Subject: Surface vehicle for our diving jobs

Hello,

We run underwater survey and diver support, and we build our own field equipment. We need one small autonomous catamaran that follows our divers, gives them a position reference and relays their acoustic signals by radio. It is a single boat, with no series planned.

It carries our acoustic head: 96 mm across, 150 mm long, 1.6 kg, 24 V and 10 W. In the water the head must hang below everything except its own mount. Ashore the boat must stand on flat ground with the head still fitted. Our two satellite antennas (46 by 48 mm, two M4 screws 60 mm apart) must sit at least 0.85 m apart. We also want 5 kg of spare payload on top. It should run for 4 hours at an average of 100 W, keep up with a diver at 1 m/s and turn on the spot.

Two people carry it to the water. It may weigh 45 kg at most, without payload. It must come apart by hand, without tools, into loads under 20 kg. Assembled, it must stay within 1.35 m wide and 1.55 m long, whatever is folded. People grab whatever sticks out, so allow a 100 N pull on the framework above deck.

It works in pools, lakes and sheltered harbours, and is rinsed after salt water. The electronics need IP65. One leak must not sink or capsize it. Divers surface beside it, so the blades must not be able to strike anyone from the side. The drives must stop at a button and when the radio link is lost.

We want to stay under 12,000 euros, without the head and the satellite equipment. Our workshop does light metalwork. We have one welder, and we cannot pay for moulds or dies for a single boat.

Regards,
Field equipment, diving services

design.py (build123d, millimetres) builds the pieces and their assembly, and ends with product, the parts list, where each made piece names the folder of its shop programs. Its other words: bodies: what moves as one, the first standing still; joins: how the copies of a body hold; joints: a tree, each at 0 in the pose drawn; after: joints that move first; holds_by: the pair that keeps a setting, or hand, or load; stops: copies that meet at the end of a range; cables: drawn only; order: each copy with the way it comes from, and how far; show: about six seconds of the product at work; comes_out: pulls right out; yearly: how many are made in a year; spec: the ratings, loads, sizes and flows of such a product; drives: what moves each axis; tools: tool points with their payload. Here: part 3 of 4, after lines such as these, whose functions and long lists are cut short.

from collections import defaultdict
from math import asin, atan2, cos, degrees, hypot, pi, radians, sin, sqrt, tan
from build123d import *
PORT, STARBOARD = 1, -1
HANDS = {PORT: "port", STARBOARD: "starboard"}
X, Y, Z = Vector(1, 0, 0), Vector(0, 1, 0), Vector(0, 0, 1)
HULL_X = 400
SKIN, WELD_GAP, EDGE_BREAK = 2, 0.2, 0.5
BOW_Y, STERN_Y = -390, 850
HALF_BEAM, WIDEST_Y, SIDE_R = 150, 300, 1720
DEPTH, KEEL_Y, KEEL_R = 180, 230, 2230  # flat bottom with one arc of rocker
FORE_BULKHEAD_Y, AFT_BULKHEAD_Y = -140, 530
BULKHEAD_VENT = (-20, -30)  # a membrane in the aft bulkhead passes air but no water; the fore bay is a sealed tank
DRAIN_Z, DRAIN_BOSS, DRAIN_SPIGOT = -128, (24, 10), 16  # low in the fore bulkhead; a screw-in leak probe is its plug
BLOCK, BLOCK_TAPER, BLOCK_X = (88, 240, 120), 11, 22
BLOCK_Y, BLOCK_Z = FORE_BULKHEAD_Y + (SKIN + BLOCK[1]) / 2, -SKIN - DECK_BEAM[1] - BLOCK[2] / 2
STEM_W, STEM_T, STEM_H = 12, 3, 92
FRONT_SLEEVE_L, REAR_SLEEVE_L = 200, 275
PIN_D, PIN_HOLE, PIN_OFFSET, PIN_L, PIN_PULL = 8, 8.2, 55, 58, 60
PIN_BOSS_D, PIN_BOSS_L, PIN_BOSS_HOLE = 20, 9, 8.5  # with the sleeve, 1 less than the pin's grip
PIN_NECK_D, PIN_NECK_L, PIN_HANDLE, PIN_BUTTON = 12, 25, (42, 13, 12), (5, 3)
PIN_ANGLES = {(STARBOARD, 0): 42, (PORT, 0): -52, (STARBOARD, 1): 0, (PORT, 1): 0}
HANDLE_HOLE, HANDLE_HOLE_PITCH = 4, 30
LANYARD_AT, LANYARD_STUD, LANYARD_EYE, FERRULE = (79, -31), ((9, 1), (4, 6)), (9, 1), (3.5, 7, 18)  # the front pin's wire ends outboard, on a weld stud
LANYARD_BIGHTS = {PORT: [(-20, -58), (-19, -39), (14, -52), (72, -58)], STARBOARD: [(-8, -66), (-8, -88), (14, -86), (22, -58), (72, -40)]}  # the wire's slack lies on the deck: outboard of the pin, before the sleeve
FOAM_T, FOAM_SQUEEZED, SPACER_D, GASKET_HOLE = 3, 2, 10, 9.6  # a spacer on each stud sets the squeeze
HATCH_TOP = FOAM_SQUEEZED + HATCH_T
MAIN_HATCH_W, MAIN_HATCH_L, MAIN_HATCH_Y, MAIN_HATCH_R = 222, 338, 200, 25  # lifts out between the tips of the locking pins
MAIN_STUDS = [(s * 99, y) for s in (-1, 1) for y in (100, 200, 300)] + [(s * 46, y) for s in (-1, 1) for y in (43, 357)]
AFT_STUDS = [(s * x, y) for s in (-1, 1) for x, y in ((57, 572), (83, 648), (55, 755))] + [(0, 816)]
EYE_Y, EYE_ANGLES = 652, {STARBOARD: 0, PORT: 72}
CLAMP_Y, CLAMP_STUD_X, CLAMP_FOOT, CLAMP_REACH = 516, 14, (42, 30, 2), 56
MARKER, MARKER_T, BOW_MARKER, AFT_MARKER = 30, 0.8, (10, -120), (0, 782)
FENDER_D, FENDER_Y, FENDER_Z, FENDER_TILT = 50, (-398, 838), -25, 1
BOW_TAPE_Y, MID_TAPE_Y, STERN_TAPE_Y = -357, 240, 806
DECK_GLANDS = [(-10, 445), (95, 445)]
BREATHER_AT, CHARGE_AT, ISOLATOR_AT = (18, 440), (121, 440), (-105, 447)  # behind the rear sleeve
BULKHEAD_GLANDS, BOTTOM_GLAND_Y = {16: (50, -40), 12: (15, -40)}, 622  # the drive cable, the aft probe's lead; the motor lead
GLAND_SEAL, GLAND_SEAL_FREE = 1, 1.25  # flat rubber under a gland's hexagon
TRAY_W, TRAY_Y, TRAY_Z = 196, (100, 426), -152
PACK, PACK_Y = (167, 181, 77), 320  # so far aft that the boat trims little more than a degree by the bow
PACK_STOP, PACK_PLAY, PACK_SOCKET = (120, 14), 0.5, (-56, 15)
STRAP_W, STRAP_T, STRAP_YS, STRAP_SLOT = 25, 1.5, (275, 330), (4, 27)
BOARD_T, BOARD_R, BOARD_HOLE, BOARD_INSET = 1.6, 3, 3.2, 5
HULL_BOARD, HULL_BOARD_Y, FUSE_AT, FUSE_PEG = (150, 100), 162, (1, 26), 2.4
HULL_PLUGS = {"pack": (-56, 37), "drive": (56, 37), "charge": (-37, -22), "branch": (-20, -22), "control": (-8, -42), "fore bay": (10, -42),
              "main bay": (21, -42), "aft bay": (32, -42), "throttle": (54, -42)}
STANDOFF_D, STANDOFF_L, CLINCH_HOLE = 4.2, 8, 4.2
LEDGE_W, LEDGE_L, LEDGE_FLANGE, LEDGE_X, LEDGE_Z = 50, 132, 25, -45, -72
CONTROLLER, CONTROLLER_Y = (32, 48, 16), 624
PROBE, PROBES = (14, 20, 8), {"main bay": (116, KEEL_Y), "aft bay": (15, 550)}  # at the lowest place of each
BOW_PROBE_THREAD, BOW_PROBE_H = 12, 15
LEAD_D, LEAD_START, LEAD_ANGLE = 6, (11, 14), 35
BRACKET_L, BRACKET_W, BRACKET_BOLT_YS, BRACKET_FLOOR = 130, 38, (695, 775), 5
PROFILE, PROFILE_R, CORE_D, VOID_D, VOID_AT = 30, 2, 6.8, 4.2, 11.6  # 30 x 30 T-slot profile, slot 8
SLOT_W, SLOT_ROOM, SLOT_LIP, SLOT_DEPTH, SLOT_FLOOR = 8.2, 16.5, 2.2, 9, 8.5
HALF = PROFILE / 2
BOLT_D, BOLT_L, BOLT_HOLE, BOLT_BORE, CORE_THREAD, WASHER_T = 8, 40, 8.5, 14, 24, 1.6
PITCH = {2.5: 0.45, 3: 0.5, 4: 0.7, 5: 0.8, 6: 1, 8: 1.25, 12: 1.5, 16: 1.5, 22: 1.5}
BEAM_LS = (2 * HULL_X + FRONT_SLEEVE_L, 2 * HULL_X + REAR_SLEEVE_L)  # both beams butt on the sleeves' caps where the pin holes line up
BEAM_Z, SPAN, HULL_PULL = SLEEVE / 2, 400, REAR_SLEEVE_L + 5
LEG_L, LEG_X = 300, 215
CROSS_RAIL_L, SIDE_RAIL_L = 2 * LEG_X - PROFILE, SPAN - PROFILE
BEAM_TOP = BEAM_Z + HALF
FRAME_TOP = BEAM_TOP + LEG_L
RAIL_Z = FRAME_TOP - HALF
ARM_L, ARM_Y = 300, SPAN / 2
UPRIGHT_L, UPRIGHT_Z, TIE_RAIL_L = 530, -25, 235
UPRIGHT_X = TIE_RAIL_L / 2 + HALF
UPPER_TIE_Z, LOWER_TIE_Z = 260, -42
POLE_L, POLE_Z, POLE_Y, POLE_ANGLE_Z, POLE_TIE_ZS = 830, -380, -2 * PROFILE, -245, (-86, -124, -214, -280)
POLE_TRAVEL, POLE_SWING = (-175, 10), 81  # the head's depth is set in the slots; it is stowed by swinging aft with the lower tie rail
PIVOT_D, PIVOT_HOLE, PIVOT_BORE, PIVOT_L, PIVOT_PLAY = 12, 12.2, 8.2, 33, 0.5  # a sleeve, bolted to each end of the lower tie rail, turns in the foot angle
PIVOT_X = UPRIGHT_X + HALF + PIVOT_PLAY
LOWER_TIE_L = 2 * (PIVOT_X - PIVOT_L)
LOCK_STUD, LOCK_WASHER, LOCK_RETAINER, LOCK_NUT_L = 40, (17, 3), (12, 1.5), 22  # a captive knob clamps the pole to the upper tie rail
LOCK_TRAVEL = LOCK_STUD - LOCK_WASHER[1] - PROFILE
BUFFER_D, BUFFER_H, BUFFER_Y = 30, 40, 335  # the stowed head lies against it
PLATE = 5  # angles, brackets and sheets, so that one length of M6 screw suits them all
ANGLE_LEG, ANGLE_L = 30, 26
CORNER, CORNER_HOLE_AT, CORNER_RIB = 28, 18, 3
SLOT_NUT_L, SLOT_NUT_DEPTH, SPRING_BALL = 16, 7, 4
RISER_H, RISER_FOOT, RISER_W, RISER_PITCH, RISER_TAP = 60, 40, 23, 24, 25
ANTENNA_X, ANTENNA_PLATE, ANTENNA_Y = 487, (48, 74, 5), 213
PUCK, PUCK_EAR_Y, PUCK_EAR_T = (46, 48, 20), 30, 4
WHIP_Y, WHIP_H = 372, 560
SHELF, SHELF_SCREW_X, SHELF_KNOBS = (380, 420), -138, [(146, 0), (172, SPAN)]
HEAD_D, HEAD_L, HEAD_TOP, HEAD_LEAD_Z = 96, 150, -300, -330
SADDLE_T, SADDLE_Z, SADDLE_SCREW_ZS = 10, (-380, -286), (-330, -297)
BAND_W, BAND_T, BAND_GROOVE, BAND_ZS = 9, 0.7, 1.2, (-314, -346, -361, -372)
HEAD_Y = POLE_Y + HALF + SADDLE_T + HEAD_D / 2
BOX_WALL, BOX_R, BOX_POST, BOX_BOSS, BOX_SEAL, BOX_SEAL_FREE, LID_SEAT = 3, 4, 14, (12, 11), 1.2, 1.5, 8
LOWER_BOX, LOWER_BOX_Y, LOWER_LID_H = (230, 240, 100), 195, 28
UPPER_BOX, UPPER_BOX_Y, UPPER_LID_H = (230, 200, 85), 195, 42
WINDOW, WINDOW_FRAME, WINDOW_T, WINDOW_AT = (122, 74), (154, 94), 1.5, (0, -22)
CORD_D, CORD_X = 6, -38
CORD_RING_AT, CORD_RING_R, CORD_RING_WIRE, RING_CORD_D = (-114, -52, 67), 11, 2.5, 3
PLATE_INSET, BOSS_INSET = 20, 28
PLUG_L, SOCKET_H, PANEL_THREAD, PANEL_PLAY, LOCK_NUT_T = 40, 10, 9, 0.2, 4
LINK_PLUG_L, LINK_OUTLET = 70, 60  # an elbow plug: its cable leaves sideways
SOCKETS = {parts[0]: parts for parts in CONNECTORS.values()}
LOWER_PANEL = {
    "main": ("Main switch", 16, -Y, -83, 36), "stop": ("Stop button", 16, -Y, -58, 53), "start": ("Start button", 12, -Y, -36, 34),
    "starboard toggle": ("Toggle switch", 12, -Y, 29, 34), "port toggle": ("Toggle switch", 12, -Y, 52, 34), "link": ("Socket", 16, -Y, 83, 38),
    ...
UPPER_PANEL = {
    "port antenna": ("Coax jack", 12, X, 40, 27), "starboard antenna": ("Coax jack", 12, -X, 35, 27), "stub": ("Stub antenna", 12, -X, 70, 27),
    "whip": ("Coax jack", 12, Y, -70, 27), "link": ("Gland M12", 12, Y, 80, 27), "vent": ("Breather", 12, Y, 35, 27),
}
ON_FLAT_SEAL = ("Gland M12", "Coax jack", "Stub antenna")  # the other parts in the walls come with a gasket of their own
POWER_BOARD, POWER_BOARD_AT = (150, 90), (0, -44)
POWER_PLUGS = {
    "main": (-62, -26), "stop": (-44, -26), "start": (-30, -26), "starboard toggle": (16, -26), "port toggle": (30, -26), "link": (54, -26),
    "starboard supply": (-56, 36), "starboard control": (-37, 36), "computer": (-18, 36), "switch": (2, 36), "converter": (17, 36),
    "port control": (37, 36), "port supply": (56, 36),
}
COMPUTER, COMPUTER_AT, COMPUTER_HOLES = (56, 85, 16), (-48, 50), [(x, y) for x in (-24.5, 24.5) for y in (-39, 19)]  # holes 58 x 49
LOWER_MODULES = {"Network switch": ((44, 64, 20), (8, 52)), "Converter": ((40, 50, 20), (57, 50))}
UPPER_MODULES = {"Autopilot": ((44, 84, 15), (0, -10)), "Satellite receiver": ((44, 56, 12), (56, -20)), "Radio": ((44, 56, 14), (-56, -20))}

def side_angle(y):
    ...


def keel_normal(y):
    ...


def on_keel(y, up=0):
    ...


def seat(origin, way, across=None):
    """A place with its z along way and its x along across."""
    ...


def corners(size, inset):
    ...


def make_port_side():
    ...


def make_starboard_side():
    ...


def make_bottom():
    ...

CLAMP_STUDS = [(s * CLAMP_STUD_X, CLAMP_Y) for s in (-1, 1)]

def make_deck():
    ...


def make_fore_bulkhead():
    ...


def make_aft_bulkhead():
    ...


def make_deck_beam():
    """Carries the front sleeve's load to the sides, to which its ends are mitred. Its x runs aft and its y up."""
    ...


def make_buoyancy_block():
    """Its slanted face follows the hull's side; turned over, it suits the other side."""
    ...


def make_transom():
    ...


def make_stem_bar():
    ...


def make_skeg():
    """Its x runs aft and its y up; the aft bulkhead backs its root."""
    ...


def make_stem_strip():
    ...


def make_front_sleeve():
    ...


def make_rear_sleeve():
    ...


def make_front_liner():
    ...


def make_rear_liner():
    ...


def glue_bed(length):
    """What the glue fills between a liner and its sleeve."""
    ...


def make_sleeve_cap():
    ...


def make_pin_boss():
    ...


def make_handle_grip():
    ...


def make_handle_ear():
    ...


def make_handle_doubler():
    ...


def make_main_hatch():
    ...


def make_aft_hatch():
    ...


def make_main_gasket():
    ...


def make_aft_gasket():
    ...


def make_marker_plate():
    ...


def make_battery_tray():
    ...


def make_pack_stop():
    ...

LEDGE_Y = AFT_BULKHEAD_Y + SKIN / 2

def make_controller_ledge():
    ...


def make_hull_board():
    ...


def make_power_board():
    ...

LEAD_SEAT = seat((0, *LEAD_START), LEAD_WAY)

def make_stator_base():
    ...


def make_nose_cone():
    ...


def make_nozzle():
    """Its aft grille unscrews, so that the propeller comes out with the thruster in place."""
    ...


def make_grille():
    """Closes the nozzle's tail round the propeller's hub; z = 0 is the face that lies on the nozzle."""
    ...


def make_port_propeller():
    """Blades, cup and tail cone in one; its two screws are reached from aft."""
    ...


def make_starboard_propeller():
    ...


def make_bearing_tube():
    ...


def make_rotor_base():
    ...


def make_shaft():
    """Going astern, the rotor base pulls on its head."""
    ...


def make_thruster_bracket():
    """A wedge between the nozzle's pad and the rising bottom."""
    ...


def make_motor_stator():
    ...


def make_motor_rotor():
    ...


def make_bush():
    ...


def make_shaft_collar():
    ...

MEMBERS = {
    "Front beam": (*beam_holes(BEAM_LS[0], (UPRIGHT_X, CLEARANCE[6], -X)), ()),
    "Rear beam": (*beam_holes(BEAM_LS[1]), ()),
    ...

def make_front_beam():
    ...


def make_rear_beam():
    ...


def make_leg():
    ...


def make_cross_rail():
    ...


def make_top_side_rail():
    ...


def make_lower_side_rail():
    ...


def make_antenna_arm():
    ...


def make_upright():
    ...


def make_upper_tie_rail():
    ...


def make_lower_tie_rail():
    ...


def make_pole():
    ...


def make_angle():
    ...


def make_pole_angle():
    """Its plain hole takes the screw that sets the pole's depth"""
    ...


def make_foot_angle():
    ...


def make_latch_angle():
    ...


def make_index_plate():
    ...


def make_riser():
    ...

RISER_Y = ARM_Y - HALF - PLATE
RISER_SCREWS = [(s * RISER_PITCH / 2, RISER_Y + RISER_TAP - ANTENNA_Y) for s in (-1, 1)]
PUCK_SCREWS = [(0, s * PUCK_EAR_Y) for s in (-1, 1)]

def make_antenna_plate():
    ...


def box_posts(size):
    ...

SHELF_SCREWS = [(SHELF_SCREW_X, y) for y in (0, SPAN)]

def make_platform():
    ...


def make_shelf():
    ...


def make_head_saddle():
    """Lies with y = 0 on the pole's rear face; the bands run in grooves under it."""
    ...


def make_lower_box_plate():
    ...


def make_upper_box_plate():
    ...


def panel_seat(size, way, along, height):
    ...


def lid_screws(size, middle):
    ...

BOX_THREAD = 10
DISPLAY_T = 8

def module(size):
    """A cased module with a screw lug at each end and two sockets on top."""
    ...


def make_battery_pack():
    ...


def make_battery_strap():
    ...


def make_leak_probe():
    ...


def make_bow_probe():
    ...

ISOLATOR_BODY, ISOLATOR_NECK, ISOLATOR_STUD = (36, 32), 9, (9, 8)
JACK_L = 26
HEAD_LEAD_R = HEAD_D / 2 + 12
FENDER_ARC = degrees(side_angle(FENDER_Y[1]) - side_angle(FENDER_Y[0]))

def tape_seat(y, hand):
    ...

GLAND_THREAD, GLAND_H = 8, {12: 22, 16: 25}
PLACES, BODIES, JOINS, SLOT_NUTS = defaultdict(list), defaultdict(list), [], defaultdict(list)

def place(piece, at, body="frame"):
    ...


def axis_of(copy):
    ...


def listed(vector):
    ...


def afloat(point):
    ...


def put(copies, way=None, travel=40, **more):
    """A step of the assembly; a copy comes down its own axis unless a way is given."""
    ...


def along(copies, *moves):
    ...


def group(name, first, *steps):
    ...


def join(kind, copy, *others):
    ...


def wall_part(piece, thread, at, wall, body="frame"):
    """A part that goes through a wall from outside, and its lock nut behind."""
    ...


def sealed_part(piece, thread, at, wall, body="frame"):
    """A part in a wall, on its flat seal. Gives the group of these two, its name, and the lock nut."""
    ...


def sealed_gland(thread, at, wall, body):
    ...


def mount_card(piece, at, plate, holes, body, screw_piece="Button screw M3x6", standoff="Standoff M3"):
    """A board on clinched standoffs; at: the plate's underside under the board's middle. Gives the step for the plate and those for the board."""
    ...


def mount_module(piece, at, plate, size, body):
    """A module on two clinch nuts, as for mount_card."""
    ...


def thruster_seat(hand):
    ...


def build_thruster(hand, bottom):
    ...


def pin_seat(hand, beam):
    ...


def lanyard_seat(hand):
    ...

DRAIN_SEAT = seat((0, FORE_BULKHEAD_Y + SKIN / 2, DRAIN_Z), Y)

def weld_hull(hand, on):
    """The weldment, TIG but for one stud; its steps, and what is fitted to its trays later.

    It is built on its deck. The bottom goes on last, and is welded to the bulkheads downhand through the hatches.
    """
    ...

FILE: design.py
def build_hull(hand):
    side, body, hull = HANDS[hand], f"{HANDS[hand]} hull", Pos(hand * HULL_X)
    on = lambda piece, spot=Pos(): place(piece, hull * spot, body)
    steps, fit_electrics, (bottom, deck, stem, tray, fore, deck_beam) = weld_hull(hand, on)

    # Leak probes, deck fittings and glands: what lies inside goes in by the hatches
    probes = [on("Leak probe", Pos(x) * seat(on_keel(y, SKIN), keel_normal(y))) for x, y in PROBES.values()]
    join("glue", bottom, *probes)
    steps += [along(probes[0], Z * 60, -X * PROBES["main bay"][0], Z * 180), along(probes[1], Z * 40, Y * 90, Z * 180)]
    plug = DRAIN_SEAT * Pos(0, 0, DRAIN_BOSS[1])
    seal, bow_probe = on("Gland seal M12", plug), on("Bow probe", plug * Pos(0, 0, GLAND_SEAL))
    steps += [group(f"{side} bow probe", bow_probe, put(seal, -Y, 22)), along(f"@{side} bow probe", Y * (MAIN_HATCH_Y / 2 - FORE_BULKHEAD_Y), Z * 180)]
    for s in HANDS:
        block = on("Buoyancy block", Pos(s * BLOCK_X, BLOCK_Y, BLOCK_Z) * Rot(Y=90 - 90 * s))
        join("glue", block, fore, deck_beam)
        steps.append(along(block, Y * (MAIN_HATCH_Y - BLOCK_Y), X * -s * 60, Z * 180))
    from_main_hatch = lambda copy, at, drop: along(copy, -Z * drop, Vector(-at[0], MAIN_HATCH_Y - at[1], 0), Z * 100)
    isolator, isolator_nut = on("Isolator", Pos(*ISOLATOR_AT, -SKIN)), on("Lock nut M22", Pos(*ISOLATOR_AT))
    steps += [from_main_hatch(isolator, ISOLATOR_AT, 30), put(isolator_nut, Z, 50)]
    for piece, d, at in (("Breather", 12, BREATHER_AT), ("Charge socket", 16, CHARGE_AT)):
        part, lock = wall_part(piece, d, hull * Pos(*at), SKIN, body)
        steps += [put(part, Z, 60), from_main_hatch(lock, at, 20)]
    for at in DECK_GLANDS:
        pair, part, lock = sealed_gland(12, hull * Pos(*at), SKIN, body)
        steps += [pair, put(part, Z, 60), from_main_hatch(lock, at, 20)]
    for d, (x, z) in BULKHEAD_GLANDS.items():
        pair, part, lock = sealed_gland(d, hull * seat((x, LEDGE_Y, z), Y), SKIN, body)
        steps += [pair, along(part, Y * 75, Z * 100), along(lock, -Y * 250, Z * 100)]
    part, lock = wall_part("Breather", 12, hull * seat((BULKHEAD_VENT[0], LEDGE_Y, BULKHEAD_VENT[1]), Y), SKIN, body)
    steps += [along(part, Y * 75, Z * 100), along(lock, -Y * 250, Z * 100)]
    pair, part, lock = sealed_gland(12, hull * seat(on_keel(BOTTOM_GLAND_Y, SKIN), keel_normal(BOTTOM_GLAND_Y)), SKIN, body)
    steps += [pair, along(part, keel_normal(BOTTOM_GLAND_Y) * 20, Z * 200), put(lock, travel=20)]

    # Thruster
    steps += [build_thruster(hand, bottom), put(f"@{side} thruster", -Z, 80)]
    for y in BRACKET_BOLT_YS:
        at = seat(on_keel(y, SKIN), keel_normal(y))
        steps += [put(on("Sealing washer", at), travel=200), put(on("Cap screw M5x12", at * Pos(0, 0, 2)), travel=200)]

    # Electrics
    pack = on("Battery pack", Pos(0, PACK_Y, TRAY_Z + SKIN))
    straps = [on("Battery strap", Pos(0, y, TRAY_Z + SKIN)) for y in STRAP_YS]
    for strap in straps:
        join("tie", strap, pack, tray)  # drawn tight by its cam buckle
    steps += [*fit_electrics, along(pack, Z * 35, Y * (MAIN_HATCH_Y - PACK_Y), Z * 150), put(straps, in_place="threaded")]

    # Hatches
    main, aft = on("Main hatch", Pos(0, 0, FOAM_SQUEEZED)), on("Aft hatch", Pos(0, 0, FOAM_SQUEEZED))
    eye = on("Eye bolt", Pos(0, EYE_Y, HATCH_TOP) * Rot(Z=EYE_ANGLES[hand]))
    eye_nut = on("Nut M8", Pos(0, EYE_Y, FOAM_SQUEEZED) * Rot(X=180))
    clamp = [on("Toggle clamp", Pos(0, CLAMP_Y)), *[place(piece, hull * Pos(0, CLAMP_Y), f"{side} clamp") for piece in ("Clamp arm", "Clamp grip")]]
    steps += [
        put([on("Gasket spacer", Pos(x, y)) for x, y in MAIN_STUDS + AFT_STUDS], Z, 50), put([on("Main gasket"), on("Aft gasket")], Z, 60), put(main, Z, 60),
        group(f"{side} aft hatch", aft, put(eye, travel=20), put(eye_nut, travel=20)), put(f"@{side} aft hatch", Z, 80),
        put([on("Flange nut M5", Pos(x, y, HATCH_TOP)) for x, y in MAIN_STUDS + AFT_STUDS], Z, 50),
        put(clamp, Z, 50), put([on("Flange nut M5", Pos(x, y, CLAMP_FOOT[2])) for x, y in CLAMP_STUDS], Z, 50),
    ]

    # Anchor of the front pin's lanyard
    anchor = lanyard_seat(hand) * Pos(0, 0, LANYARD_STUD[0][1])
    steps += [put(on("Lanyard eye", anchor)), put(on("Nut M4", anchor * Pos(0, 0, LANYARD_EYE[1])))]

    # Stem strip, markers and fender
    strip = on("Stem strip", Pos(0, BOW_Y, -STEM_H))
    markers = on("Marker plate", Pos(*BOW_MARKER)), on("Marker plate", Pos(*AFT_MARKER, HATCH_TOP))
    middle = degrees(side_angle(FENDER_Y[0])) + FENDER_ARC / 2
    fender = on("Fender", Pos(0, WIDEST_Y, FENDER_Z) * Rot(X=FENDER_TILT) * Pos(hand * (HALF_BEAM - SIDE_R)) * Rot(Z=middle if hand == PORT else 180 - middle))
    tapes = on(f"{side.title()} bow tape"), on("Mid tape", tape_seat(MID_TAPE_Y, hand)), on("Stern tape", tape_seat(STERN_TAPE_Y, hand))
    join("glue", stem, strip)
    join("glue", deck, markers[0], tapes[0], tapes[1])
    join("glue", aft, markers[1], tapes[2], eye)  # the eye bolt is bedded in sealant
    join("glue", main, tapes[1])  # the tapes are peeled off to open a hatch
    join("glue", fender, *tapes)
    steps += [put(strip, -Y, 20), put(list(markers), Z, 20), put(fender, X * hand, 80), put(list(tapes), in_place="wound")]
    return {"group": f"{side} hull", "steps": steps}


def lock_hull(hand):
    steps = []
    for beam, end in enumerate(("front", "rear")):
        at = pin_seat(hand, beam) * Pos(0, 0, PIN_BOSS_L) * Rot(Z=PIN_ANGLES[hand, beam])
        steps.append(put([place(piece, at, f"{HANDS[hand]} {end} pin") for piece in ("Locking pin", "Pin handle")], travel=PIN_L + 5))
    return steps


# ---------------------------------------------------------------- frame
def lay(piece, start, way, bolts_from=None, body="frame"):
    return place(piece, seat(start, way, bolts_from.cross(way) if bolts_from else None), body)


def with_nuts(rail, way, travel=60):
    """The member is given its slot nuts from one end, and then put on."""
    name = rail.replace("-", " ")
    nuts = {"put": SLOT_NUTS[rail], "from": listed(axis_of(rail)), "travel": MEMBERS[rail.rpartition("-")[0]][0]}
    return [group(name, rail, nuts), put("@" + name, way, travel)]


def slot_screw(rail, point, out, piece="Countersunk screw M6x12", grip=PLATE, body="frame"):
    """A slot nut under this point of a member's face, and the screw that draws on it."""
    SLOT_NUTS[rail].append(place("Slot nut", seat(point, out, axis_of(rail)), body))
    return put(place(piece, seat(Vector(point) + out * grip, out), body), travel=grip + 20)


def core_bolt(point, out):
    """An M8 bolt through the member whose axis passes this point, into the core of the one behind it."""
    return put(place("Cap screw M8x40", seat(Vector(point) + out * (HALF - SLOT_DEPTH), out)), travel=BOLT_L + 15)


def cross_bolt(rail, point, out):
    """An M6 screw through the member that lies against this point of the rail's face, into a slot nut."""
    floor = PROFILE - SLOT_DEPTH
    return [put(place("Washer M6", seat(Vector(point) + out * floor, out))), slot_screw(rail, point, out, "Cap screw M6x30", floor + WASHER_T)]


def bracket(piece, corner, first, second, way, hole_at=HALF, screw_piece="Countersunk screw M6x12", body="frame"):
    """An angle in a corner; first and second: the way of each leg, and the member that it lies on, if any."""
    (u, under_u), (v, under_v), corner = first, second, Vector(corner)
    steps = [put(place(piece, seat(corner, u.cross(v), u), body), way, 40)]
    return steps + [slot_screw(rail, corner + leg * hole_at, out, screw_piece, body=body) for leg, out, rail in ((u, v, under_u), (v, u, under_v)) if rail]


def corner_brackets(z, cross_members, side_members):
    return [step for (y, aft), cross in zip(((HALF, Y), (SPAN - HALF, -Y)), cross_members) for hand, rail in side_members.items()
            for step in bracket("Corner bracket", (hand * (LEG_X - HALF), y, z), (X * -hand, cross), (aft, rail), Z, CORNER_HOLE_AT, "Button screw M6x12")]

def build_box(name, size, y, z, lid_h, panel, modules, sheet, middle, cards=()):
    """An enclosure, wired on the bench and screwed to its sheet from below."""
    at, piece = Pos(0, y, z + PLATE), name.title()
    base, plate = place(f"{piece} box", at), place(f"{piece} box plate", at * Pos(0, 0, BOX_BOSS[1]))
    mounts = [mount_card(card, at * Pos(*spot, BOX_BOSS[1]), plate, holes, "frame", *fasteners) for card, spot, holes, *fasteners in cards]
    mounts += [mount_module(part, at * Pos(*spot, BOX_BOSS[1]), plate, case, "frame") for part, (case, spot) in modules.items()]
    steps = [group(f"{name} plate", plate, *[m[0] for m in mounts], *[s for m in mounts for s in m[1]]), put(f"@{name} plate", Z, 90),
             put([place("Button screw M4x8", at * Pos(*p, BOX_BOSS[1] + SKIN)) for p in corners(size, BOSS_INSET)], Z, 90)]
    for part, thread, *spot in panel.values():
        wall = at * panel_seat(size, *spot)
        *pair, part, lock = (sealed_part if part in ON_FLAT_SEAL else wall_part)(part, thread, wall, BOX_WALL)
        steps += [*pair, put(part, spot[0], 35), along(lock, axis_of(lock) * 22, Z * 80)]
    rim = size[2] - lid_h
    lid = place(f"{piece} lid", at * Pos(0, 0, rim))
    steps += [put(place(f"{piece} seal", at * Pos(0, 0, rim - BOX_SEAL)), Z, 20), put(lid, Z, 50),
              put([place("Cap screw M4x16", at * Pos(*p, rim + LID_SEAT)) for p in lid_screws(size, middle)], Z, 60),
              put(sheet, -Z, 20), put([place("Button screw M4x12", at * Pos(*p, -PLATE) * Rot(X=180)) for p in box_posts(size)], -Z, 20)]
    return group(f"{name} box", base, *steps)


def build_frame():
    beams = [lay(piece, (-length / 2, y, BEAM_Z), X, -Z) for piece, length, y in zip(("Front beam", "Rear beam"), BEAM_LS, (0, SPAN))]
    lower = {hand: lay("Lower side rail", (hand * LEG_X, HALF, BEAM_Z), Y) for hand in HANDS}
    steps = with_nuts(beams[0], -Y)[0]["steps"]
    steps += [s for rail in (*lower.values(), beams[1]) for s in with_nuts(rail, Y)] + corner_brackets(BEAM_Z, beams, lower)

    # Lower box on its shelf
    shelf = place("Shelf", Pos(0, SPAN / 2, BEAM_TOP))
    cards = [("Power board", POWER_BOARD_AT, corners(POWER_BOARD, BOARD_INSET)), ("Computer", COMPUTER_AT, COMPUTER_HOLES, "Pan screw M2.5x6", "Standoff M2.5")]
    steps += [build_box("lower", LOWER_BOX, LOWER_BOX_Y, BEAM_TOP, LOWER_LID_H, LOWER_PANEL, LOWER_MODULES, shelf, False, cards), put("@lower box", Z, 60)]
    steps += [slot_screw(beam, (*p, BEAM_TOP), Z, piece) for piece, points in (("Button screw M6x12", SHELF_SCREWS), ("Knob", SHELF_KNOBS)) for beam, p in zip(beams, points)]
    steps += [put(place("Buffer", Pos(0, BUFFER_Y, BEAM_TOP)), -Z), put(place("Button screw M6x12", Pos(0, BUFFER_Y, BEAM_TOP + PLATE)))]

    # Legs and top rails
    cross = [lay("Cross rail", (-CROSS_RAIL_L / 2, y, RAIL_Z), X) for y in (0, SPAN)]
    top = {hand: lay("Top side rail", (hand * LEG_X, HALF, RAIL_Z), Y, X * -hand) for hand in HANDS}
    legs = {(y, hand): lay("Leg", (hand * LEG_X, y, BEAM_TOP), Z, X * hand) for y in (0, SPAN) for hand in HANDS}
    for y, rail in zip((0, SPAN), cross):
        for hand in HANDS:
            steps += [*with_nuts(legs[y, hand], Z), core_bolt((hand * LEG_X, y, BEAM_Z), -Z)]
        steps += with_nuts(rail, Z) + [core_bolt((hand * LEG_X, y, RAIL_Z), X * hand) for hand in HANDS]
    steps += [s for rail in top.values() for s in with_nuts(rail, Z)] + corner_brackets(RAIL_Z, cross, top)
    for (y, hand), leg in legs.items():  # brackets under the side rails keep an antenna arm from twisting them
        way = -Y if y else Y
        corner = Vector(hand * LEG_X, y, RAIL_Z - HALF) + way * HALF
        steps += bracket("Corner bracket", corner, (way, top[hand]), (-Z, leg), -Z, CORNER_HOLE_AT, "Button screw M6x12")

    # Antenna arms
    for hand, rail in top.items():
        out, plate_z = X * hand, RAIL_Z - HALF + RISER_H
        arm, tip = lay("Antenna arm", (hand * (LEG_X + HALF), ARM_Y, RAIL_Z), out), seat((hand * (LEG_X + HALF + ARM_L), ARM_Y, RAIL_Z), out)
        steps += with_nuts(arm, out) + [core_bolt((hand * LEG_X, ARM_Y, RAIL_Z), -out), put(place("End washer", tip)), put(place("Button screw M8x16", tip * Pos(0, 0, 2)))]
        at = Pos(hand * ANTENNA_X, ANTENNA_Y, plate_z)
        for x, _ in RISER_SCREWS:
            steps += [put(place("Riser", seat((hand * ANTENNA_X + x, RISER_Y, plate_z), -X, Y)), -Y), slot_screw(arm, (hand * ANTENNA_X + x, ARM_Y - HALF, RAIL_Z), -Y)]
        steps += [put(place("Antenna plate", at)), put([place("Countersunk screw M4x10", at * Pos(*p, ANTENNA_PLATE[2])) for p in RISER_SCREWS]),
                  put(place("Satellite antenna", at * Pos(0, 0, ANTENNA_PLATE[2]))),
                  put([place("Button screw M4x8", at * Pos(*p, ANTENNA_PLATE[2] + PUCK_EAR_T)) for p in PUCK_SCREWS])]

    # Upper box on the platform, and the whip beside it
    platform = place("Platform", Pos(0, SPAN / 2, FRAME_TOP))
    steps += [build_box("upper", UPPER_BOX, UPPER_BOX_Y, FRAME_TOP, UPPER_LID_H, UPPER_PANEL, UPPER_MODULES, platform, True), put("@upper box", Z, 60)]
    steps += [slot_screw(rail, (hand * LEG_X, SPAN / 2, FRAME_TOP), Z, "Button screw M6x12") for hand, rail in top.items()]
    window = Pos(WINDOW_AT[0], UPPER_BOX_Y + WINDOW_AT[1], FRAME_TOP + PLATE + UPPER_BOX[2] - WINDOW_T)
    steps += [put([place("Display frame", window), place("Display", window)]), put(place("Shock cord", seat((CORD_X, 0, 0), X, Y)), in_place="tied")]
    join("glue", "Upper lid-1", "Display frame-1")
    join("tie", "Shock cord-1", *cross)
    corner = Vector(-LEG_X - HALF, WHIP_Y, FRAME_TOP)
    steps += bracket("Angle", corner, (-Z, top[STARBOARD]), (-X, None), -X)
    steps += [put(place("Whip antenna", Pos(corner - X * HALF))), put(place("Countersunk screw M6x12", seat(corner - X * HALF - Z * PLATE, -Z)))]

    # Uprights and tie rails before the frame
    upper_tie = lay("Upper tie rail", (-TIE_RAIL_L / 2, -PROFILE, UPPER_TIE_Z), X, -Y)
    lower_tie = lay("Lower tie rail", (-LOWER_TIE_L / 2, -PROFILE, LOWER_TIE_Z), X, body="pole rail")
    uprights = {hand: lay("Upright", (hand * UPRIGHT_X, -PROFILE, UPRIGHT_Z), Z, X * hand) for hand in HANDS}
    for hand, upright in uprights.items():
        steps += with_nuts(upright, -Y) + cross_bolt(upright, (hand * UPRIGHT_X, -HALF, BEAM_Z), Y)
        for s in (-1, 1):
            steps += bracket("Angle", (hand * UPRIGHT_X + s * HALF, -HALF, RAIL_Z), (X * s, cross[0]), (-Y, upright), -Y)
        steps += bracket("Angle", (hand * (UPRIGHT_X + HALF + ANGLE_L / 2 + 1), -HALF, BEAM_Z - HALF), (Z, beams[0]), (-Y, None), -Y)
        foot = Vector(hand * (UPRIGHT_X + HALF), -PROFILE, UPRIGHT_Z)
        steps += bracket("Foot angle", foot, (X * -hand, None), (-Z, None), -Z)
        steps += [put(place("Button screw M8x16", seat(foot - X * hand * HALF - Z * PLATE, -Z)))]
    behind = seat((0, -HALF, UPPER_TIE_Z), Y)
    washer, knob = place("Lock washer", behind), place("Lock knob", behind * Pos(0, 0, LOCK_WASHER[1]), "pole knob")
    retainer = place("Lock retainer", behind * Pos(0, 0, SLOT_DEPTH - PROFILE - LOCK_TRAVEL - LOCK_RETAINER[1]), "pole knob")
    join("press", knob, retainer)
    steps += [put(upper_tie, -Y), *[core_bolt((hand * UPRIGHT_X, -PROFILE, UPPER_TIE_Z), X * hand) for hand in HANDS]]
    steps += [put(washer, travel=25), put(knob, travel=LOCK_STUD + 5), put(retainer, -Y, 20)]

    # The latch on the front beam, and the lower tie rail with its index plate on the pivots
    steps += bracket("Latch angle", (0, -HALF, BEAM_Z - HALF), (Z, beams[0]), (-Y, None), -Y)
    latch = Pos(0, -PROFILE, BEAM_Z - HALF + PLATE)
    steps += [put([place("Latch body", latch), place("Latch pin", latch, "pole latch")]), put(place("Thin nut M12", latch * Pos(0, 0, -PLATE) * Rot(X=180)))]
    bench, on_frame = with_nuts(lower_tie, -Z)
    bench["steps"] += [put(place("Index plate", seat((0, -PROFILE, LOWER_TIE_Z), X, Y), "pole rail"), Y),
                       slot_screw(lower_tie, (0, -PROFILE, LOWER_TIE_Z - HALF), -Z, "Button screw M6x12", body="pole rail")]
    steps += [bench, on_frame]
    for hand in HANDS:  # each pivot is threaded on its screw, and goes in from outside
        pivot = lambda piece, x: place(piece, seat((hand * x, -PROFILE, LOWER_TIE_Z), X * hand), "pole rail")
        spacer, washer, pin = pivot("Pivot spacer", LOWER_TIE_L / 2), pivot("Washer M8", PIVOT_X), pivot("Pivot screw", PIVOT_X + WASHER_T)
        join("glue", lower_tie, pin)  # threadlocker
        steps += [put(spacer, travel=PIVOT_L + 5), put(washer), put(pin, travel=55)]

    # Pole with the acoustic head
    pole, back = lay("Pole", (0, POLE_Y, POLE_Z), Z, body="pole"), POLE_Y + HALF
    bench, on_frame = with_nuts(pole, -Y, 120)
    saddle, head = place("Head saddle", Pos(0, back), "pole"), place("Acoustic head", Pos(0, HEAD_Y, HEAD_TOP), "pole")
    bands = [place("Hose clamp", Pos(0, HEAD_Y, z) * Rot(Y=180 * (k % 2)), "pole") for k, z in enumerate(BAND_ZS)]
    for band in bands:
        join("clamp", band, head, saddle)
    lock = place("Sprung slot nut", seat((0, back, UPPER_TIE_Z), Y, Z), "pole")
    bench["steps"].append(put(lock, Z, POLE_Z + POLE_L - UPPER_TIE_Z + LOCK_NUT_L))
    for s, end in zip((1, -1), POLE_TRAVEL):  # two nuts, fixed by set screws, end the pole's travel at the nut of the starboard pole angle
        bench["steps"].append(slot_screw(pole, (-HALF, POLE_Y, LOWER_TIE_Z + s * SLOT_NUT_L - end), -X, "Set screw M6x8", 8 - SLOT_DEPTH, "pole"))
    bench["steps"] += bracket("Angle", (0, POLE_Y - HALF, POLE_ANGLE_Z), (Z, pole), (-Y, None), -Y, body="pole")
    bench["steps"] += [put(saddle, Y), *[slot_screw(pole, (0, back, z), Y, "Button screw M6x12", body="pole") for z in SADDLE_SCREW_ZS], put(head, Y), put(bands, in_place="opened")]
    steps += [bench, on_frame]
    for s in (-1, 1):
        steps += bracket("Pole angle", (s * HALF, back, LOWER_TIE_Z), (X * s, lower_tie), (-Y, None), -Y, body="pole rail")
        face = Vector(s * HALF, POLE_Y, LOWER_TIE_Z)
        steps += [put(place("Washer M6", seat(face + X * s * PLATE, X * s), "pole rail"), travel=15),
                  slot_screw(pole, face, X * s, "Button screw M6x12", PLATE + WASHER_T, "pole rail")]

    # Plugs
    for socket, _, *spot in (p for p in LOWER_PANEL.values() if p[0] in SOCKETS):
        at = Pos(0, LOWER_BOX_Y, BEAM_TOP + PLATE) * panel_seat(LOWER_BOX, *spot)
        steps.append(put([place(piece, at) for piece in SOCKETS[socket][1:3]], travel=12))
    ring, cord = place("Cord ring", seat(CORD_RING_AT, Y)), place("Ring cord", seat((CORD_RING_AT[0], 0, 0), X, Y))
    join("tie", cord, upper_tie, ring)
    steps += [put(cord, in_place="tied"), put(ring, in_place="tied")]
    return steps


ORDER = build_frame()
for hull_hand in HANDS:
    ORDER += [build_hull(hull_hand), put(f"@{HANDS[hull_hand]} hull", X * hull_hand, 300), *lock_hull(hull_hand)]


# ================================================================ cables
def cable(d, finish, *runs, bend=None):
    """runs: a body's name, then the corners that lie on it. Each corner is rounded as widely as its legs allow, to the radius bend at most."""
    bodies, points = [], []
    for item in runs:
        if isinstance(item, str):
            body = item
        else:
            bodies.append(body)
            points.append(Vector(item))
    legs = [b - a for a, b in zip(points, points[1:])]
    ways = [leg.normalized() for leg in legs]
    turns = [0, *(tan(radians(a.get_angle(b)) / 2) for a, b in zip(ways, ways[1:])), 0]
    room = [leg.length / max(a + b, 1e-6) for leg, a, b in zip(legs, turns, turns[1:])]
    through = [(bodies[0], points[0], ways[0])]
    for k in range(1, len(legs)):
        radius, before, after = min(room[k - 1], room[k], bend or 1000), ways[k - 1], ways[k]
        through.append((bodies[k], points[k] - before * radius * turns[k], before))
        if turns[k] > 0.5:
            through.append((bodies[k], points[k] + (after - before).normalized() * radius * (hypot(1, turns[k]) - 1), (before + after).normalized()))
        through.append((bodies[k], points[k] + after * radius * turns[k], after))
    through.append((bodies[-1], points[-1], ways[-1]))
    kept = [a for k, (a, b) in enumerate(zip(through, through[1:])) if k == 0 or min((a[1] - b[1]).length, (a[1] - points[0]).length) > 0.5] + through[-1:]
    return {"d": d, "finish": finish, "through": [[body, afloat(p), listed(way)] for body, p, way in kept]}


WHITE_CABLE, GREY_CABLE, BLACK_CABLE, RED_CABLE, BLUE_CABLE = "#ebe4e2 rubber", "#56505a rubber", "black rubber", "#c0281e rubber", "#2a56b0 rubber"
LOWER_AT, UPPER_AT = Vector(0, LOWER_BOX_Y, BEAM_TOP + PLATE), Vector(0, UPPER_BOX_Y, FRAME_TOP + PLATE)
INSIDE = {"Main switch": 23, "Stop button": 23, "Start button": 19, "Toggle switch": 21, "Coax jack": 15 - GLAND_SEAL, **dict.fromkeys(SOCKETS, 14)}


def lower_port(name, out):
    """A point on the axis of a part in the lower box's wall, so far outside the wall."""
    return LOWER_AT + (panel_seat(LOWER_BOX, *LOWER_PANEL[name][2:]) * Pos(0, 0, out)).position


def upper_port(name, out):
    return UPPER_AT + (panel_seat(UPPER_BOX, *UPPER_PANEL[name][2:]) * Pos(0, 0, out)).position


def raised(point, z):
    return Vector(point.X, point.Y, z)


def hull_cables(hand):
    side, body = HANDS[hand], f"{HANDS[hand]} hull"
    at = lambda x, y, z: Vector(hand * HULL_X + x, y, z)
    plug = {name: at(x, HULL_BOARD_Y + y, TRAY_Z + STANDOFF_L + BOARD_T) for name, (x, y) in HULL_PLUGS.items()}
    pack = at(PACK_SOCKET[0], PACK_Y - PACK[1] / 2 + PACK_SOCKET[1], TRAY_Z + SKIN + PACK[2] + 8)
    studs = [at(ISOLATOR_AT[0] + s * ISOLATOR_STUD[0], ISOLATOR_AT[1], -SKIN - ISOLATOR_BODY[1] - ISOLATOR_STUD[1]) for s in (1, -1)]
    controller = [at(LEDGE_X + CONTROLLER[0] / 2, CONTROLLER_Y + y, LEDGE_Z + SKIN + CONTROLLER[2] / 2) for y in (-14, 14)]
    lead = [(thruster_seat(hand) * LEAD_SEAT * Pos(0, 0, s)).position for s in (0, 24.5)]
    gland = [at(*on_keel(BOTTOM_GLAND_Y, up)) for up in (-29.6, 45)]
    probe = {name: [at(*(X * x + on_keel(y, SKIN + up))) for up in (PROBE[2], 30)] for name, (x, y) in PROBES.items()}
    bow_probe = at(*(DRAIN_SEAT * Pos(0, 0, DRAIN_BOSS[1] + GLAND_SEAL + BOW_PROBE_H)).position)
    (drive_x, drive_z), (probe_x, probe_z) = BULKHEAD_GLANDS.values()
    (supply_x, supply_y), (control_x, control_y) = DECK_GLANDS
    # The leads run aft beside the pack, each in its lane x, z
    beside = lambda name, x, z, to: [plug[name], raised(plug[name], z), at(x, plug[name].Y + 25, z), at(x, to, z)]
    through_deck = lambda x, y, z: [at(x, y, z), at(x, y, GLAND_SEAL - GLAND_THREAD), at(x, y, GLAND_SEAL + GLAND_H[12])]
    if hand == STARBOARD:
        supply = [at(supply_x, supply_y, 44), (-300, 480, 46), "frame", (-200, 476, 48), (-85, 440, 88)]
        control = [at(control_x, control_y, 48), (-366, 420, 56), (-362, 250, 56), (-262, 240, 56), "frame", (-200, 345, 56), (-160, 440, 72), (-50, 470, 88)]
    else:
        supply = [at(supply_x, supply_y, 48), (300, 425, 52), "frame", (250, 350, 58), (185, 345, 72), (150, 430, 88), (85, 430, 88)]
        control = [at(control_x, control_y, 46), (400, 470, 50), (290, 466, 42), "frame", (200, 470, 60), (50, 470, 88)]
    return [
        cable(4.5, BLACK_CABLE, body, pack + X * 3.6, raised(pack, -40) + X * 3.6, raised(plug["pack"], -40) + Y * 3.6, plug["pack"] + Y * 3.6),
        cable(4.5, RED_CABLE, body, pack - X * 3.6, raised(pack, -45) - X * 3.6, at(studs[0].X - hand * HULL_X, pack.Y + 25, -45), raised(studs[0], -75) - Y * 40, raised(studs[0], -75), studs[0], bend=20),
        cable(4.5, RED_CABLE, body, studs[1], raised(studs[1], -85), raised(studs[1], -85) + Y * (plug["pack"].Y - 3.6 - studs[1].Y), raised(plug["pack"], -85) - Y * 3.6, plug["pack"] - Y * 3.6, bend=20),
        cable(5, RED_CABLE, body, *beside("charge", CHARGE_AT[0], -45, CHARGE_AT[1]), at(*CHARGE_AT, -5 - PANEL_THREAD), bend=20),
        cable(8, BLACK_CABLE, body, *beside("drive", 104, -85, 430), at(drive_x, 490, drive_z), at(drive_x, controller[0].Y, drive_z), controller[0], bend=40),
        cable(2.5, GREY_CABLE, body, plug["throttle"], raised(plug["throttle"], -105), raised(plug["drive"], -105) - Y * 5.5, plug["drive"] - Y * 5.5, bend=12),
        cable(LEAD_D, BLACK_CABLE, body, *lead, *gland, controller[1] + X * 48, controller[1], bend=24),
        cable(3, GREY_CABLE, body, plug["fore bay"], raised(plug["fore bay"], -105), at(0, 40, -105), at(0, -40, DRAIN_Z), bow_probe, bend=15),
        cable(3, GREY_CABLE, body, *beside("main bay", PROBES["main bay"][0], -112, KEEL_Y), probe["main bay"][0], bend=15),
        cable(3, GREY_CABLE, body, *beside("aft bay", 93, -98, 440), at(probe_x, 490, probe_z), at(probe_x, 575, probe_z), at(probe_x, 575, -90), *probe["aft bay"][::-1], bend=15),
        cable(6, GREY_CABLE, body, *beside("branch", -128, -62, 480), at(-50, 495, -62), *through_deck(supply_x, supply_y, -62), *supply, lower_port(f"{side} supply", PLUG_L), bend=70),
        cable(6, WHITE_CABLE, body, *beside("control", control_x, -60, control_y), *through_deck(control_x, control_y, -60)[1:], *control, lower_port(f"{side} control", PLUG_L), bend=70),
    ]


def lanyard(hand):
    """A ring through a hole of the front pin's handle, and the wire from there to its eye on the deck: 175 long, so that it is still slack with the pin right out."""
    side, thickness = HANDS[hand], PIN_HANDLE[2]
    handle = pin_seat(hand, 0) * Pos(0, 0, PIN_BOSS_L + PIN_NECK_L + thickness / 2) * Rot(Z=PIN_ANGLES[hand, 0])
    ring = lambda out, along: (handle * Pos(-HANDLE_HOLE_PITCH / 2, -out, along)).position
    eye = Vector(hand * (HULL_X + LANYARD_AT[0] - FERRULE[2]), LANYARD_AT[1], LANYARD_STUD[0][1] + LANYARD_EYE[1])
    bight, reach = [(hand * (HULL_X - PIN_OFFSET + x), y, 1) for x, y in LANYARD_BIGHTS[hand]], thickness - 1
    return [
        cable(1.2, "stainless steel", f"{side} front pin", ring(0, 0), ring(0, reach), ring(9, reach), ring(9, -reach), ring(0, -reach), ring(0, -1)),
        cable(1.5, "stainless steel", f"{side} front pin", ring(8, 0), f"{side} hull", *bight, eye - X * hand * 14, eye),
    ]


def module_port(box_at, modules, name, end, x=0):
    size, (mx, my) = modules[name]
    return box_at + Vector(mx + x, my + end * size[1] / 4, BOX_BOSS[1] + SKIN + size[2] - 6)


def jumper(a, b, z, finish=BLACK_CABLE, d=3):
    """Up from one socket, across at height z, and down into another."""
    return cable(d, finish, "frame", a, raised(a, z), raised(b, z), b, bend=15)


def lower_box_cables():
    plug = {name: LOWER_AT + Vector(POWER_BOARD_AT[0] + x, POWER_BOARD_AT[1] + y, BOX_BOSS[1] + STANDOFF_L + BOARD_T) for name, (x, y) in POWER_PLUGS.items()}
    inner = {name: lower_port(name, -INSIDE[part[0]]) for name, part in LOWER_PANEL.items() if part[0] in INSIDE}
    port = lambda *which: module_port(LOWER_AT, LOWER_MODULES, *which)
    computer, z = LOWER_AT + Vector(*COMPUTER_AT, BOX_BOSS[1] + STANDOFF_L + BOARD_T), LOWER_AT.Z + 62
    head, link = inner["head"], inner["link"]
    return [
        *[cable(4, RED_CABLE if name == "main" or "supply" in name else GREY_CABLE, "frame", end, raised(plug[name], end.Z), plug[name], bend=15) for name, end in inner.items() if name in plug],
        jumper(plug["computer"], computer + Vector(3.5 - COMPUTER[0] / 2, -20, 8), z, RED_CABLE),
        jumper(plug["switch"], port("Network switch", -1), z, RED_CABLE),
        jumper(plug["converter"], port("Converter", -1), z, RED_CABLE),
        jumper(computer + Vector(18, COMPUTER[1] / 2 - 9, COMPUTER[2] - BOARD_T), port("Network switch", 1, -10), z),
        cable(3, RED_CABLE, "frame", head, raised(port("Converter", 1), head.Z), port("Converter", 1), bend=15),
        cable(3, BLACK_CABLE, "frame", head, raised(port("Network switch", 1), head.Z + 8), port("Network switch", 1), bend=15),
        cable(3, BLACK_CABLE, "frame", link, raised(port("Network switch", 1, 10), z + 10), port("Network switch", 1, 10), bend=15),
    ]


def upper_box_cables():
    port, z = lambda *which: module_port(UPPER_AT, UPPER_MODULES, *which), UPPER_AT.Z + 52
    fan_out = upper_port("link", -16)
    coaxes = {"port antenna": port("Satellite receiver", 1, 10), "starboard antenna": port("Satellite receiver", 1, -10), "stub": port("Radio", 1, -10), "whip": port("Radio", 1, 10)}
    return [
        *[cable(2.5, "#c89060 rubber", "frame", upper_port(name, -INSIDE["Coax jack"]), upper_port(name, -26), raised(upper_port(name, -32), z), raised(end, z), end, bend=12)
          for name, end in coaxes.items()],
        jumper(port("Autopilot", -1, 10), port("Satellite receiver", -1), z),
        jumper(port("Autopilot", -1, -10), port("Radio", -1, 8), z, BLUE_CABLE),
        jumper(port("Autopilot", 1, -10), UPPER_AT + Vector(WINDOW_AT[0] - 45, WINDOW_AT[1], UPPER_BOX[2] - DISPLAY_T), z + 5),
        # From the plug on the lower box's front, aft under the platform and up behind it; its jacket ends inside the gland
        cable(6, BLACK_CABLE, "frame", lower_port("link", LINK_OUTLET) + Vector(7, 0, 6), (122, 18, 112), (126, 40, 285), (90, 452, 290),
              upper_port("link", 150), fan_out, bend=45),
        *[cable(3, colour, "frame", fan_out, upper_port("link", -30), raised(upper_port("link", -55), z + up), raised(end, z + up), end, bend=12)
          for colour, end, up in ((GREY_CABLE, port("Autopilot", 1, 10), 6), (RED_CABLE, port("Radio", -1, -12), 11), (BLUE_CABLE, port("Radio", -1, -6), 15))],
    ]


def antenna_leads():
    """From each satellite antenna along the slot of its arm; the spare length lies on the platform."""
    top, in_slot, lying = RAIL_Z - HALF + RISER_H + ANTENNA_PLATE[2] + 8, FRAME_TOP - 4, FRAME_TOP + PLATE + 2
    slack = {STARBOARD: [(-236, 290, lying), (-212, 345, lying), (-200, 396, lying + 4), (-150, 402, lying + 4), (-150, 300, lying)],
             PORT: [(250, 282, lying + 3), (232, 395, lying + 3), (212, 416, lying + 3), (186, 400, lying + 3), (196, 345, lying), (240, 266, lying + 8)]}
    return [
        *[cable(3, BLACK_CABLE, "frame", (hand * (ANTENNA_X - PUCK[0] / 2), ANTENNA_Y, top), (hand * 450, ANTENNA_Y, top), (hand * 450, ARM_Y, in_slot),
                (hand * 275, ARM_Y, in_slot), (hand * 238, ARM_Y, lying + 2), *slack[hand], upper_port(f"{side} antenna", 85), upper_port(f"{side} antenna", GLAND_SEAL + JACK_L), bend=25)
          for hand, side in HANDS.items()],
        cable(3, BLACK_CABLE, "frame", (-LEG_X - 2 * HALF + 17, WHIP_Y, FRAME_TOP + 18), (-205, WHIP_Y + 5, FRAME_TOP + 16), (-180, 400, lying), (-110, 395, lying),
              upper_port("whip", 70), upper_port("whip", GLAND_SEAL + JACK_L), bend=30),
    ]


POLE_LEAD, LOOP_REACH = Vector(HALF + 4, POLE_Y), 155


def head_cable():
    """A black tail from the head, spliced to the white cable that runs up the pole and hangs in a coil on the port arm.

    Its loop between pole and upright stands forward, and is long enough to stow the pole at its greatest depth.
    """
    over = lambda x: [(x, ARM_Y - 27, RAIL_Z + 27), (x, ARM_Y + 27, RAIL_Z + 27)]
    turn = lambda x, z: [(x + 2, ARM_Y + 18, z), (x - 2, ARM_Y - 45, z)]
    ahead, behind = POLE_Y - LOOP_REACH, POLE_Y + HALF + 4
    splice = raised(POLE_LEAD, -150)
    return [
        cable(6, BLACK_CABLE, "pole", (-HEAD_LEAD_R, HEAD_Y, HEAD_LEAD_Z), (-118, HEAD_Y - 5, HEAD_LEAD_Z - 20), (-138, -55, -275), (-100, behind, -228), (POLE_LEAD.X + 16, behind, -248),
              (POLE_LEAD.X + 3, POLE_Y, -220), raised(POLE_LEAD, -190), splice),
        cable(8, WHITE_CABLE, "pole", splice, raised(POLE_LEAD, -92), raised(POLE_LEAD, -64) + X * 4, "frame", (105, ahead + 15, -32), (170, ahead, -25), (143, -135, 6), (130, -51, 20), (124, -53, 66), (160, -51, 140), (252, -30, 215),
              (322, 140, 280), *over(338), (342, 232, 290), (352, 222, 225), (470, 180, 90), (482, 140, 22), (385, 140, 22), (318, 165, 100), *over(316), *turn(332, 22), *over(295), *turn(308, 85),
              *over(272), *turn(293, 105), *over(259), *turn(264, 60), *over(246), *turn(280, 130), *over(305), (312, 226, 250), (330, 150, 20), (272, 135, 18), (240, 125, 54), (175, 100, 56),
              lower_port("head", PLUG_L + 45), lower_port("head", PLUG_L)),
    ]


def cable_tie(at, reach, body="frame"):
    """Round a member, whose axis is the z of at; reach: further out along x, over a cable."""
    r = HALF + 2.5
    return cable(2, "black plastic", body, *[(at * Pos(x, y)).position for x, y in ((0, r), (-r, r), (-r, -r), (r + reach, -r), (r + reach, r), (1, r))], bend=7)


def lashings():
    front, top = -PROFILE - HALF - 3, UPPER_TIE_Z + HALF + 3
    over = lambda x: [(x, -HALF + 5, top - 9), (x, -HALF + 5, top + 2), (x, front - 2, top + 2), (x, front - 2, top - 9)]
    return [
        *[cable_tie(seat((x, ARM_Y, RAIL_Z), X, Z), 2) for x in (-456, -253, 446)],
        *[cable_tie(Pos(0, POLE_Y, z), 8 if z > POLE_ANGLE_Z else 0, "pole") for z in POLE_TIE_ZS],
        cable(1.5, "black plastic", "pole", (-HALF - 2.5, POLE_Y, POLE_TIE_ZS[0]), (-58, POLE_Y, -48)),  # the top tie's tail
        cable_tie(seat((UPRIGHT_X, -PROFILE, 48), Z, -Y), 11),
        # A doubled cord hangs from the upper tie rail, with its two ends before the port upright
        *[cable(RING_CORD_D, "#dcdce6 fabric", "frame", *over(101 - k), (98 - k, front - 3, 225), (62 + k, front - 3, 146 + k), (28 + k, front - 3, 165), *over(36 + k)[::-1], bend=30)
          for k in (0, 4)],
        *[cable(RING_CORD_D, "#dcdce6 fabric", "frame", *over(105), (102, front - 3, 222), (146, front - 3, z + 55), (161, front - 3, z), bend=30) for z in (85, 125)],
    ]


# Supply rails and what hangs on them
#   Pack, one in each hull: LiFePO4 12.8 V 20 Ah -> isolator on the deck -> red and black 4 mm2 leads, XT60 -> shunt on the hull board.
#   Charge, 14.6 V 5 A: capped socket on the deck -> 5 mm lead (2 x 1.5 mm2) -> 7.5 A fuse on the hull board -> isolator -> pack.
#   Drive, 12.8 V 20 A, 24 A peak: 25 A fuse and contactor on the hull board -> 8 mm cable (2 x 2.5 mm2 and the throttle pair) -> speed controller 30 A
#     -> 6 mm lead (3 x 1.5 mm2) -> motor, 0.025 N m/A and 0.2 ohm with its leads: 0.5 N m at 3000 rpm takes 20 A and 11.9 V. It has no brake and no encoder.
#   Branch, 12.8 V 3 A: 5 A fuse on each hull board -> grey cable (two poles of its plug a lead) -> a diode each on the power board -> main switch -> 5 A fuse -> 12 V rail.
#   12 V rail: network switch; radio (black link cable, then its red pair); and the converter, whose 24 V 0.5 A reach the acoustic head by the long white cable, with its Ethernet pairs.
#   5 V, two rails of 2 A from the power board: computer; and monitor, autopilot, satellite receiver and display (link cable). Each hull board makes its own for the shunt's amplifier and the three leak probes.
#   Stop circuit: 12 V -> latching stop button -> relay that only the start button sets -> relay that the monitor holds while the autopilot's heartbeat and the radio link live
#     -> a toggle a side -> white hull cable -> the contactor's coil. The same line gates the throttle pulses and starts the precharge, but carries no power to the drive.
#   Precharge: the hull's own pack, behind isolator and drive fuse -> a transistor that is on for 0.8 s -> a resistor -> speed controller. The contactor closes only on a
#     charged controller, so with its isolator off a hull's drive is dead, and stays so until it is armed anew.
#   Plugs on the boards: only leads of one pin-out share a series and a number of poles. Port and starboard toggle, supply and control leads, and a hull's charge
#     and branch leads, have coded headers with two spare pins: the first is pulled for one lead of a pair, the second for the other, and the plug's hole there is stopped.
#   White hull cable, 7 poles: coil, ground, throttle pulses, leak, pack volts, pack amps, drive volts. The monitor on the power board reads these and the stop circuit.
#   Link cable, 12 poles: 12 V, ground, 5 V, heartbeat, two throttles, the monitor's serial pair, and two Ethernet pairs from the network switch to the radio,
#     whose second port serves the autopilot. Coax to each antenna.
CABLES = [*hull_cables(PORT), *hull_cables(STARBOARD), *lanyard(PORT), *lanyard(STARBOARD), *lower_box_cables(), *upper_box_cables(), *antenna_leads(), *head_cable(), *lashings()]


def copies(piece, shape):
    return [at * shape for at in PLACES[piece]]


def thread(male, d, start, end):
    return {"male": male, "d": d, "pitch": PITCH[d], "from": listed(start), "to": listed(end)}


def axial(male, d, z0, z1):
    return [thread(male, d, (0, 0, z0), (0, 0, z1))]

def box_threads(size, lid_h, middle):
    rim = size[2] - lid_h - BOX_SEAL
    runs = ((corners(size, BOSS_INSET), BOX_BOSS[1], BOX_WALL), (lid_screws(size, middle), rim, rim - BOX_THREAD), (box_posts(size), 0, BOX_THREAD))
    return [thread(False, 4, (*p, z0), (*p, z1)) for points, z0, z1 in runs for p in points]


def made(folder, material, finish, **more):
    return {"folder": folder, "material": material, "finish": finish, **more}


def bought(name, material, finish, grams, threads=None, **more):
    return {"bought": name, "material": material, "finish": finish, "grams": grams, **({"threads": threads} if threads else {}), **more}


def standard(name):
    return {"bought": name, "material": STAINLESS, "finish": "stainless steel"}


def connector(socket, plug, ring, poles, key):
    kind = f"IP67, {poles} poles, key at {key} degrees, 3 A a pole"
    cable_end = f"circular cable plug {kind}, shrouded contacts, with coupling ring M16"
    return {socket: bought(f"circular panel socket {kind}, M16", "PA6", BLACK, 10, axial(True, 16, 0, -PANEL_THREAD) + axial(True, 16, 3, SOCKET_H)),
            plug: bought(cable_end, "PA6", BLACK, 14), ring: bought(cable_end, "PA6", "#2a56b0 plastic", 3, axial(False, 16, SOCKET_H - 6, SOCKET_H))}


SHEET, SECTION, BAR, STAINLESS = "aluminium 5052-H32", "aluminium 6063-T6", "aluminium 6061-T6", "stainless steel 316"
YELLOW, ORANGE, ANODISED, BLACK, STEEL = "#f0c414 paint", "#ee5a28 paint", "aluminium", "black plastic", "stainless steel"
MOTOR = "frameless outrunner motor kit 28 x 26, 9 teeth, 12 magnets N35SH, epoxy-coated, 380 rpm/V, 0.17 ohm, 12.8 V 24 A"
LOWER_CASE, UPPER_CASE = (f"ABS enclosure IP65 {w} x {l} x {h} with gasket and brass inserts, holes cut to order" for w, l, h in (LOWER_BOX, UPPER_BOX))
BALL_LOCK = "ball-lock pin 8 x 50 with T-handle"
TOGGLE_CLAMP = "horizontal toggle clamp 270 N"
BEDDING = "elastic two-part polyurethane resin adhesive, Shore A 55, injected"
INDEX_PLUNGER = "spring-loaded index plunger M12 x 1.5, pin 6, stroke 9, 8 to 20 N, with knob"
DISPLAY = "status display 5.5 inch with cover glass, 5 V 2 W"
DUCT_TAPE = "duct tape 36 mm"
DEPTH_STOPS, DEPTH_NUT = SLOT_NUTS["Pole-1"][:2], SLOT_NUTS["Pole-1"][-2]

if __name__ == "__main__":
    assembly = Compound(children=[
        *copies("Bottom", make_bottom()),  # Bottom
        *copies("Port side", make_port_side()),  # Port side
        *copies("Starboard side", make_starboard_side()),  # Starboard side
        *copies("Deck", make_deck()),  # Deck
        *copies("Transom", make_transom()),  # Transom
        *copies("Stem bar", make_stem_bar()),  # Stem bar
        *copies("Skeg", make_skeg()),  # Skeg
        *copies("Fore bulkhead", make_fore_bulkhead()),  # Fore bulkhead
        *copies("Aft bulkhead", make_aft_bulkhead()),  # Aft bulkhead
        *copies("Buoyancy block", make_buoyancy_block()),  # Buoyancy block
        *copies("Battery tray", make_battery_tray()),  # Battery tray
        *copies("Pack stop", make_pack_stop()),  # Pack stop
        *copies("Controller ledge", make_controller_ledge()),  # Controller ledge
        *copies("Sleeve cap", make_sleeve_cap()),  # Sleeve cap
        *copies("Handle ear", make_handle_ear()),  # Handle ear
        *copies("Handle doubler", make_handle_doubler()),  # Handle doubler
        *copies("Front sleeve", make_front_sleeve()),  # Front sleeve
        *copies("Rear sleeve", make_rear_sleeve()),  # Rear sleeve
        *copies("Front liner", make_front_liner()),  # Front liner
        *copies("Rear liner", make_rear_liner()),  # Rear liner
        *copies("Handle grip", make_handle_grip()),  # Handle grip
        *copies("Pin boss", make_pin_boss()),  # Pin boss
        *copies("Main hatch", make_main_hatch()),  # Main hatch
        *copies("Aft hatch", make_aft_hatch()),  # Aft hatch
        *copies("Main gasket", make_main_gasket()),  # Main gasket
        *copies("Aft gasket", make_aft_gasket()),  # Aft gasket
        *copies("Stem strip", make_stem_strip()),  # Stem strip
        *copies("Marker plate", make_marker_plate()),  # Marker plate
        *copies("Stator base", make_stator_base()),  # Stator base
        *copies("Nose cone", make_nose_cone()),  # Nose cone
        *copies("Nozzle", make_nozzle()),  # Nozzle
        *copies("Grille", make_grille()),  # Grille
        *copies("Port propeller", make_port_propeller()),  # Port propeller
        *copies("Starboard propeller", make_starboard_propeller()),  # Starboard propeller
        *copies("Thruster bracket", make_thruster_bracket()),  # Thruster bracket
        *copies("Head saddle", make_head_saddle()),  # Head saddle
        *copies("Bearing tube", make_bearing_tube()),  # Bearing tube
        *copies("Rotor base", make_rotor_base()),  # Rotor base
        *copies("Shaft", make_shaft()),  # Shaft
        *copies("Front beam", make_front_beam()),  # Front beam
        *copies("Rear beam", make_rear_beam()),  # Rear beam
        *copies("Leg", make_leg()),  # Leg
        *copies("Cross rail", make_cross_rail()),  # Cross rail
        *copies("Top side rail", make_top_side_rail()),  # Top side rail
        *copies("Lower side rail", make_lower_side_rail()),  # Lower side rail
        *copies("Antenna arm", make_antenna_arm()),  # Antenna arm
        *copies("Upright", make_upright()),  # Upright
        *copies("Upper tie rail", make_upper_tie_rail()),  # Upper tie rail
        *copies("Lower tie rail", make_lower_tie_rail()),  # Lower tie rail
        *copies("Pole", make_pole()),  # Pole
        *copies("Angle", make_angle()),  # Angle
        *copies("Pole angle", make_pole_angle()),  # Pole angle
        *copies("Foot angle", make_foot_angle()),  # Foot angle
        *copies("Latch angle", make_latch_angle()),  # Latch angle
        *copies("Index plate", make_index_plate()),  # Index plate
        *copies("Riser", make_riser()),  # Riser
        *copies("Antenna plate", make_antenna_plate()),  # Antenna plate
        *copies("Lower box plate", make_lower_box_plate()),  # Lower box plate
        *copies("Upper box plate", make_upper_box_plate()),  # Upper box plate
        *copies("Platform", make_platform()),  # Platform
        *copies("Shelf", make_shelf()),  # Shelf
        *copies("Hull board", make_hull_board()),  # Hull board
        *copies("Power board", make_power_board()),  # Power board
        *copies("Deck beam", make_deck_beam()),  # Deck beam
        *copies("Motor stator", make_motor_stator()),  # Motor stator
        *copies("Motor rotor", make_motor_rotor()),  # Motor rotor
        *copies("Bush", make_bush()),  # Bush
        *copies("Shaft collar", make_shaft_collar()),  # Shaft collar
        *copies("Battery pack", make_battery_pack()),  # Battery pack
        *copies("Battery strap", make_battery_strap()),  # Battery strap
        *copies("Speed controller", module(CONTROLLER)),  # Speed controller
        *copies("Leak probe", make_leak_probe()),  # Leak probe
        *copies("Bow probe", make_bow_probe()),  # Bow probe
        *copies("Front glue bed", glue_bed(FRONT_SLEEVE_L)),  # Front glue bed
        *copies("Rear glue bed", glue_bed(REAR_SLEEVE_L)),  # Rear glue bed
